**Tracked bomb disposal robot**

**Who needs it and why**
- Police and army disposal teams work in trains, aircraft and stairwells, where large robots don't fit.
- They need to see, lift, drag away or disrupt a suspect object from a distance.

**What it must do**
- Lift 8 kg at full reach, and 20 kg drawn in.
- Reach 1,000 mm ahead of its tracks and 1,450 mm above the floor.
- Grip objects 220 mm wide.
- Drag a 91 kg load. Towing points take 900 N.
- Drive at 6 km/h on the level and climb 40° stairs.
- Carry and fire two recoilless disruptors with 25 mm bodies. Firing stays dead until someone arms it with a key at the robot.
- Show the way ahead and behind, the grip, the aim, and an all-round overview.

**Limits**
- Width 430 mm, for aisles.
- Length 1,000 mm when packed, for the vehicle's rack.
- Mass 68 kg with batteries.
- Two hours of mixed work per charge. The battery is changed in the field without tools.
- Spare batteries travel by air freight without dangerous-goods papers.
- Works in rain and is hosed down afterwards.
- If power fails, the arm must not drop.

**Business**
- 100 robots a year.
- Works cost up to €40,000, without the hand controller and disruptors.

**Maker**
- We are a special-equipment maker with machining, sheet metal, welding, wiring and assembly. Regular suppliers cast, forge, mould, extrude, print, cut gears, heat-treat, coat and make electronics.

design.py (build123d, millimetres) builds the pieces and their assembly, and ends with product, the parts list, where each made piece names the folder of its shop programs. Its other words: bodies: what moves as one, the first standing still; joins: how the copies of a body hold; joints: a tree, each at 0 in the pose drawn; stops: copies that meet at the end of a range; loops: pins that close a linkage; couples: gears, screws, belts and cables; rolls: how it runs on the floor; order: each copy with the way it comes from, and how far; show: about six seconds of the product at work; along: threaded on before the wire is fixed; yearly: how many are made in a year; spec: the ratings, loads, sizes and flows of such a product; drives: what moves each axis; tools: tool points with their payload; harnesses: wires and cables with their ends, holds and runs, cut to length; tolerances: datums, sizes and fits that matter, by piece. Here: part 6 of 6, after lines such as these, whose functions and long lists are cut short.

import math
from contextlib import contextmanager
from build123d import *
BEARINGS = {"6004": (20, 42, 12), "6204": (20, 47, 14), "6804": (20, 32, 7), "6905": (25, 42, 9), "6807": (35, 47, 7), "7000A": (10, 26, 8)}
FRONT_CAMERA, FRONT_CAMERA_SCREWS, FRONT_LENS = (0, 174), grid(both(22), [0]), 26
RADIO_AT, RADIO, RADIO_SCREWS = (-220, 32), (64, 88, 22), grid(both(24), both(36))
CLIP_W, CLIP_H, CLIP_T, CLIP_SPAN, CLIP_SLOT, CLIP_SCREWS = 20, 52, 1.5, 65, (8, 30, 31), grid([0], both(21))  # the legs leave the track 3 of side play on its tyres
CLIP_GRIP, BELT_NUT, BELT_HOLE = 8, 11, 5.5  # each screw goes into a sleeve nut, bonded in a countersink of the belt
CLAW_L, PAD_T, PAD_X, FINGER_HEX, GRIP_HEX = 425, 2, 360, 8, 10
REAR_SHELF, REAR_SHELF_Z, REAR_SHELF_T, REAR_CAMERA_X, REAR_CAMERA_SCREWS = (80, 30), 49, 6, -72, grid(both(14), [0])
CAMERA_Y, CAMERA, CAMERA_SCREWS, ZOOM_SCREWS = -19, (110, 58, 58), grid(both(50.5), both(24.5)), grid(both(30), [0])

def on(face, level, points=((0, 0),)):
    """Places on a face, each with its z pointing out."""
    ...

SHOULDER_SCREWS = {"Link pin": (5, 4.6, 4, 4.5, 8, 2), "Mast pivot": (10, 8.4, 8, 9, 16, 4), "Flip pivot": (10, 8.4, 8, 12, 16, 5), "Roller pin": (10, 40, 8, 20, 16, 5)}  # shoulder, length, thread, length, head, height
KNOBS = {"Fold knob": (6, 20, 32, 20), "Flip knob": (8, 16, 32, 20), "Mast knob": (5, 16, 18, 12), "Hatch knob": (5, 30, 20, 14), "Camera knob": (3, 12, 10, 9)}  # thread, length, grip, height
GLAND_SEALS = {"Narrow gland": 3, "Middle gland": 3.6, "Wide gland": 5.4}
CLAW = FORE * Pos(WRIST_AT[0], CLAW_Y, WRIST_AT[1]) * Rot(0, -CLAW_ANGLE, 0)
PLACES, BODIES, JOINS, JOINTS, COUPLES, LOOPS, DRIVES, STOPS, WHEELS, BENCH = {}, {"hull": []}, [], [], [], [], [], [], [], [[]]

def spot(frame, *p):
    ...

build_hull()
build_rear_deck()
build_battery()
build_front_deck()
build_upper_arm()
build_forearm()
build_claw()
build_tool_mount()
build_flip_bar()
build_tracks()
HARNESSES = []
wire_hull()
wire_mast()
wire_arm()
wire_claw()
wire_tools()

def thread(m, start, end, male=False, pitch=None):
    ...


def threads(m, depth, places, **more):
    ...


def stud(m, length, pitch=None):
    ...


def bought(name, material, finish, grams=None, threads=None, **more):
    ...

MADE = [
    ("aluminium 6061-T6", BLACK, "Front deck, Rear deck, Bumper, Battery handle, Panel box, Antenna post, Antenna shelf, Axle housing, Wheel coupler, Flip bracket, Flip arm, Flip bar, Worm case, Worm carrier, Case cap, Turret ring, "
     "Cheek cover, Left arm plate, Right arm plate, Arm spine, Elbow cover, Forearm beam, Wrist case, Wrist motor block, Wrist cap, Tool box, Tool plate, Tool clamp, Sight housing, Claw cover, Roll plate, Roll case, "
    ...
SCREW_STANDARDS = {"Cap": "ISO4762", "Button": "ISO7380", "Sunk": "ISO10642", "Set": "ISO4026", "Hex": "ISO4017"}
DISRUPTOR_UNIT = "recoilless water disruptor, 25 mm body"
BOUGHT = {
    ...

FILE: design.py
    "Standoff": {"bought": "STANDOFF M3x8"},
    "Nut": {"bought": "ISO4032 M8"},
    "Lock nut": {"bought": "ISO4032 M6", "finish": "stainless steel"},
    "Thrust pad": bought("hardened thrust pad 16 x 3", "steel", "blackened steel"),
    "Antenna nut": {"bought": "ISO4035 M10"},
    "Belt nut": bought("countersunk sleeve nut M4, 11 x 6.5, ribbed under its head, stainless", "stainless steel", "stainless steel", None, threads(4, CLIP_GRIP - CLIP_T, on("+z", -CLIP_T))),
    "Eye bolt": bought("towing eye with M8 x 13 stud, 140 kg, stainless A2", "stainless steel", "stainless steel", 55, stud(8, 13)),
    "Deck latch": bought("draw latch 56 x 18 with hook, stainless, 300 N", "stainless steel", "stainless steel", 28),
    "Battery": bought("sealed lead-acid battery 12 V 8 Ah, 151 x 65 x 94, 6.3 mm tabs", "ABS", "dark grey plastic", 2650),
    "Pack fuse": bought("in-line blade fuse holder with AWG12 leads and a 30 A fuse", "plastic", "black plastic", 20),
    "Radio": bought("data and video radio, 2 SMA ports, 24 V 8 W", "aluminium", "aluminium", 210, threads(4, 8, on("+z", 0, RADIO_SCREWS))),
    "Front camera": bought("colour drive camera with infrared lamps, panel mount, 24 V 2 W", "aluminium", "black paint", 85, threads(4, 8, on("+z", 0, FRONT_CAMERA_SCREWS))),
    "Rear camera": bought("colour drive camera with infrared lamps, sealed, 24 V 2 W", "aluminium", "black paint", 120, threads(4, 8, on("-z", 0, REAR_CAMERA_SCREWS))),
    "Claw camera": bought("colour camera with two LED lamps, sealed, 24 V 3 W", "aluminium", "black paint", 70),
    "Zoom block": bought("block camera, 30x optical zoom, 24 V 4 W", "aluminium", "steel", 240, threads(3, 7, on("-y", 3, ZOOM_SCREWS))),
    "Aiming camera": bought("bullet camera 14 x 36, 24 V 1 W", "aluminium", "black paint", 14),
    "Aiming laser": bought("green aiming laser 14 x 36 with self-locking windage and elevation screws, 4 degrees each way, class 2, 24 V 0.5 W", "brass", "black paint", 18),
    "Aiming lamp": bought("LED lamp 14 x 36, 24 V 1 W", "aluminium", "black paint", 12),
    "Disruptor": bought(DISRUPTOR_UNIT, "stainless steel", "blackened steel", 462),
    "Barrel nut": bought(DISRUPTOR_UNIT, "stainless steel", "stainless steel", 18),
    "Loudspeaker": bought("waterproof film loudspeaker 36 mm with leads, 8 ohm, 1 W", "steel", "black paint", 8),
    "Microphone": bought("waterproof microphone 9.7 mm, 5 V", "aluminium", "aluminium", 1),
    "Stop button": bought("emergency stop button 22 mm, one-piece, 30 mm head, 1 NC, 24 V 3 A", "plastic", "red plastic", 35, stud(22, 14, 1)),
    "Key switch": bought("key switch 22 mm, one-piece, 1 NO, 24 V 3 A", "plastic", "black plastic", 45, stud(22, 16, 1)),
    "Arming key": bought("key switch 22 mm, one-piece, 1 NO, 24 V 3 A, with its own key, which comes out only when off", "plastic", "black plastic", 45, stud(22, 16, 1)),
    "Charge socket": bought("circular panel socket 22 mm with cap, 2 pins, 10 A, sealed", "plastic", "black plastic", 20, stud(22, 14, 1)),
    "Vent plug": bought("hooded battery box vent M22 x 1 with a water-shedding flame screen, 1.6 cm2 open", "plastic", "black plastic", 6, stud(22, 9, 1)),
    "Tether socket": bought("circular panel socket 22 mm, 6 pins, sealed", "aluminium", "aluminium", 25, stud(22, 12, 1) + [thread(18, [0, 0, 14], [0, 0, 3], True, 1)]),
    "Tether plug": bought("circular angled plug, 6 pins, of the hand controller's lead", "aluminium", "aluminium", 45, [thread(18, [0, 0, 4], [0, 0, 14], False, 1)]),
    "Panel nut": bought("ring nut M22 x 1", "brass", "nickel", 6, threads(22, 4, on("+z", 4), pitch=1)),
    "Red binding post": bought("insulated binding post 4 mm, M8 bush, 16 A, red", "plastic", "#d5281e plastic", 6, stud(8, 6)),
    "Black binding post": bought("insulated binding post 4 mm, M8 bush, 16 A, black", "plastic", "black plastic", 6, stud(8, 6)),
    **{name: bought(f"cable gland M10 x 1.5 with a seal for {cable} mm, IP68", "PA6", "black plastic", 3, stud(10, 6)) for name, cable in GLAND_SEALS.items()},
    "Cable bush": bought("cable bush for a 12 mm hole, nylon", "PA6", "black plastic"),
    "Gland nut": bought("lock nut M10 x 1.5 for cable glands", "brass", "nickel", 2, threads(10, 3, on("+z", 3))),
    "Whip antenna": bought("whip antenna on a swivel base, 900 MHz, M10 stud", "plastic", "black plastic", 130, stud(10, 10)),
    "Stub antenna": bought("stub antenna 2.4 GHz, M10 stud", "plastic", "#23262e plastic", 60, stud(10, 12)),
    "Tie mount": bought("bonded cable tie mount 10 x 7", "PA6", "black plastic"),
    **{name: bought(f"shoulder screw {d} x {length}, M{m} x {run}, stainless", "stainless steel", "stainless steel", None, stud(m, run)) for name, (d, length, m, run, _, _) in SHOULDER_SCREWS.items()},
    **{name: bought(f"star knob {grip}, M{m}x{length} stud", "steel", {"Hatch knob": "stainless steel", "Camera knob": "#d5281e plastic"}.get(name, "black plastic"), 0.6 * grip, stud(m, length)) for name, (m, length, grip, _) in KNOBS.items()},
    **{name: {"bought": f"{SCREW_STANDARDS[name.split()[0]]} {name.split()[2]}", "finish": "stainless steel"} for name in PLACES if " screw M" in name},
    **{f"Bearing {size} {part} ring": bought(f"BEARING {size}" if size in ("6004", "6204", "6804") else f"{'sealed angular contact' if size[0] == '7' else 'sealed'} ball bearing {size}, {d} x {outside} x {width}", "bearing steel", "ground steel")
       for size, (d, outside, width) in BEARINGS.items() for part in ("inner", "outer")},
}


def from_the_hull_out(joints, body="hull"):
    return [link for joint in joints if joint["on"] == body for link in (joint, *from_the_hull_out(joints, joint["moves"]))]


product = {
    "name": "Tracked bomb disposal robot",
    "yearly": 100,
    "pieces": {**{name: {"folder": name.lower().replace(" ", "_"), "material": material, "finish": finish} for material, finish, names in MADE for name in names.split(", ")},
               **{name: entry for name, entry in BOUGHT.items() if name in PLACES}},
    "bodies": BODIES,
    "joins": JOINS,
    "joints": from_the_hull_out(JOINTS),
    "stops": STOPS,
    "loops": LOOPS,
    "couples": COUPLES,
    "drives": DRIVES,
    "tools": [{"on": "Palm-1", "at": spot(CLAW, (PAD_X + CLAW_L) / 2, 0, 0), "payload_kg": 8}],
    "rolls": {"along": [1, 0, 0], "wheels": WHEELS, "driven_by": "left front wheel"},  # it runs on its tracks, and all six wheels drive them
    "tolerances": {"together": [["Worm case", plate] for plate in ("Front deck", "Left arm plate", "Right arm plate")] + [["Tool clamp", "Sight shelf"]]},
    "harnesses": HARNESSES,
    "order": BENCH[0],
    "show": [
        {"move": {"left track": 200, "right track": 200, "pan": -40, "tilt": -25}, "seconds": 1.2},
        {"move": {"shoulder": 60, "elbow": 55, "wrist": 60, "pan": 0}, "seconds": 1.2},
        {"move": {"shoulder": 105, "elbow": 62, "wrist": 190, "grip": 45, "tilt": -45}, "seconds": 1.2},
        {"move": {"grip": 12}, "seconds": 0.6},
        {"move": {"elbow": 110, "wrist": 175, "turret": -50, "pan": -25, "tilt": -15}, "seconds": 1.2},
        {"move": {"claw roll": 180}, "seconds": 1},
    ],
    "spec": {"grams": 68000, "size": [None, 430, None], "volts": 24, "run_hours": 2,
             "loads": [{"on": "Eye bolt-1", "newtons": 900, "way": [1, 0, 0]}, {"on": "Palm-1", "newtons": 200, "way": [0, 0, -1]}]},  # it drags 91 kg, and lifts 20 kg drawn in
}
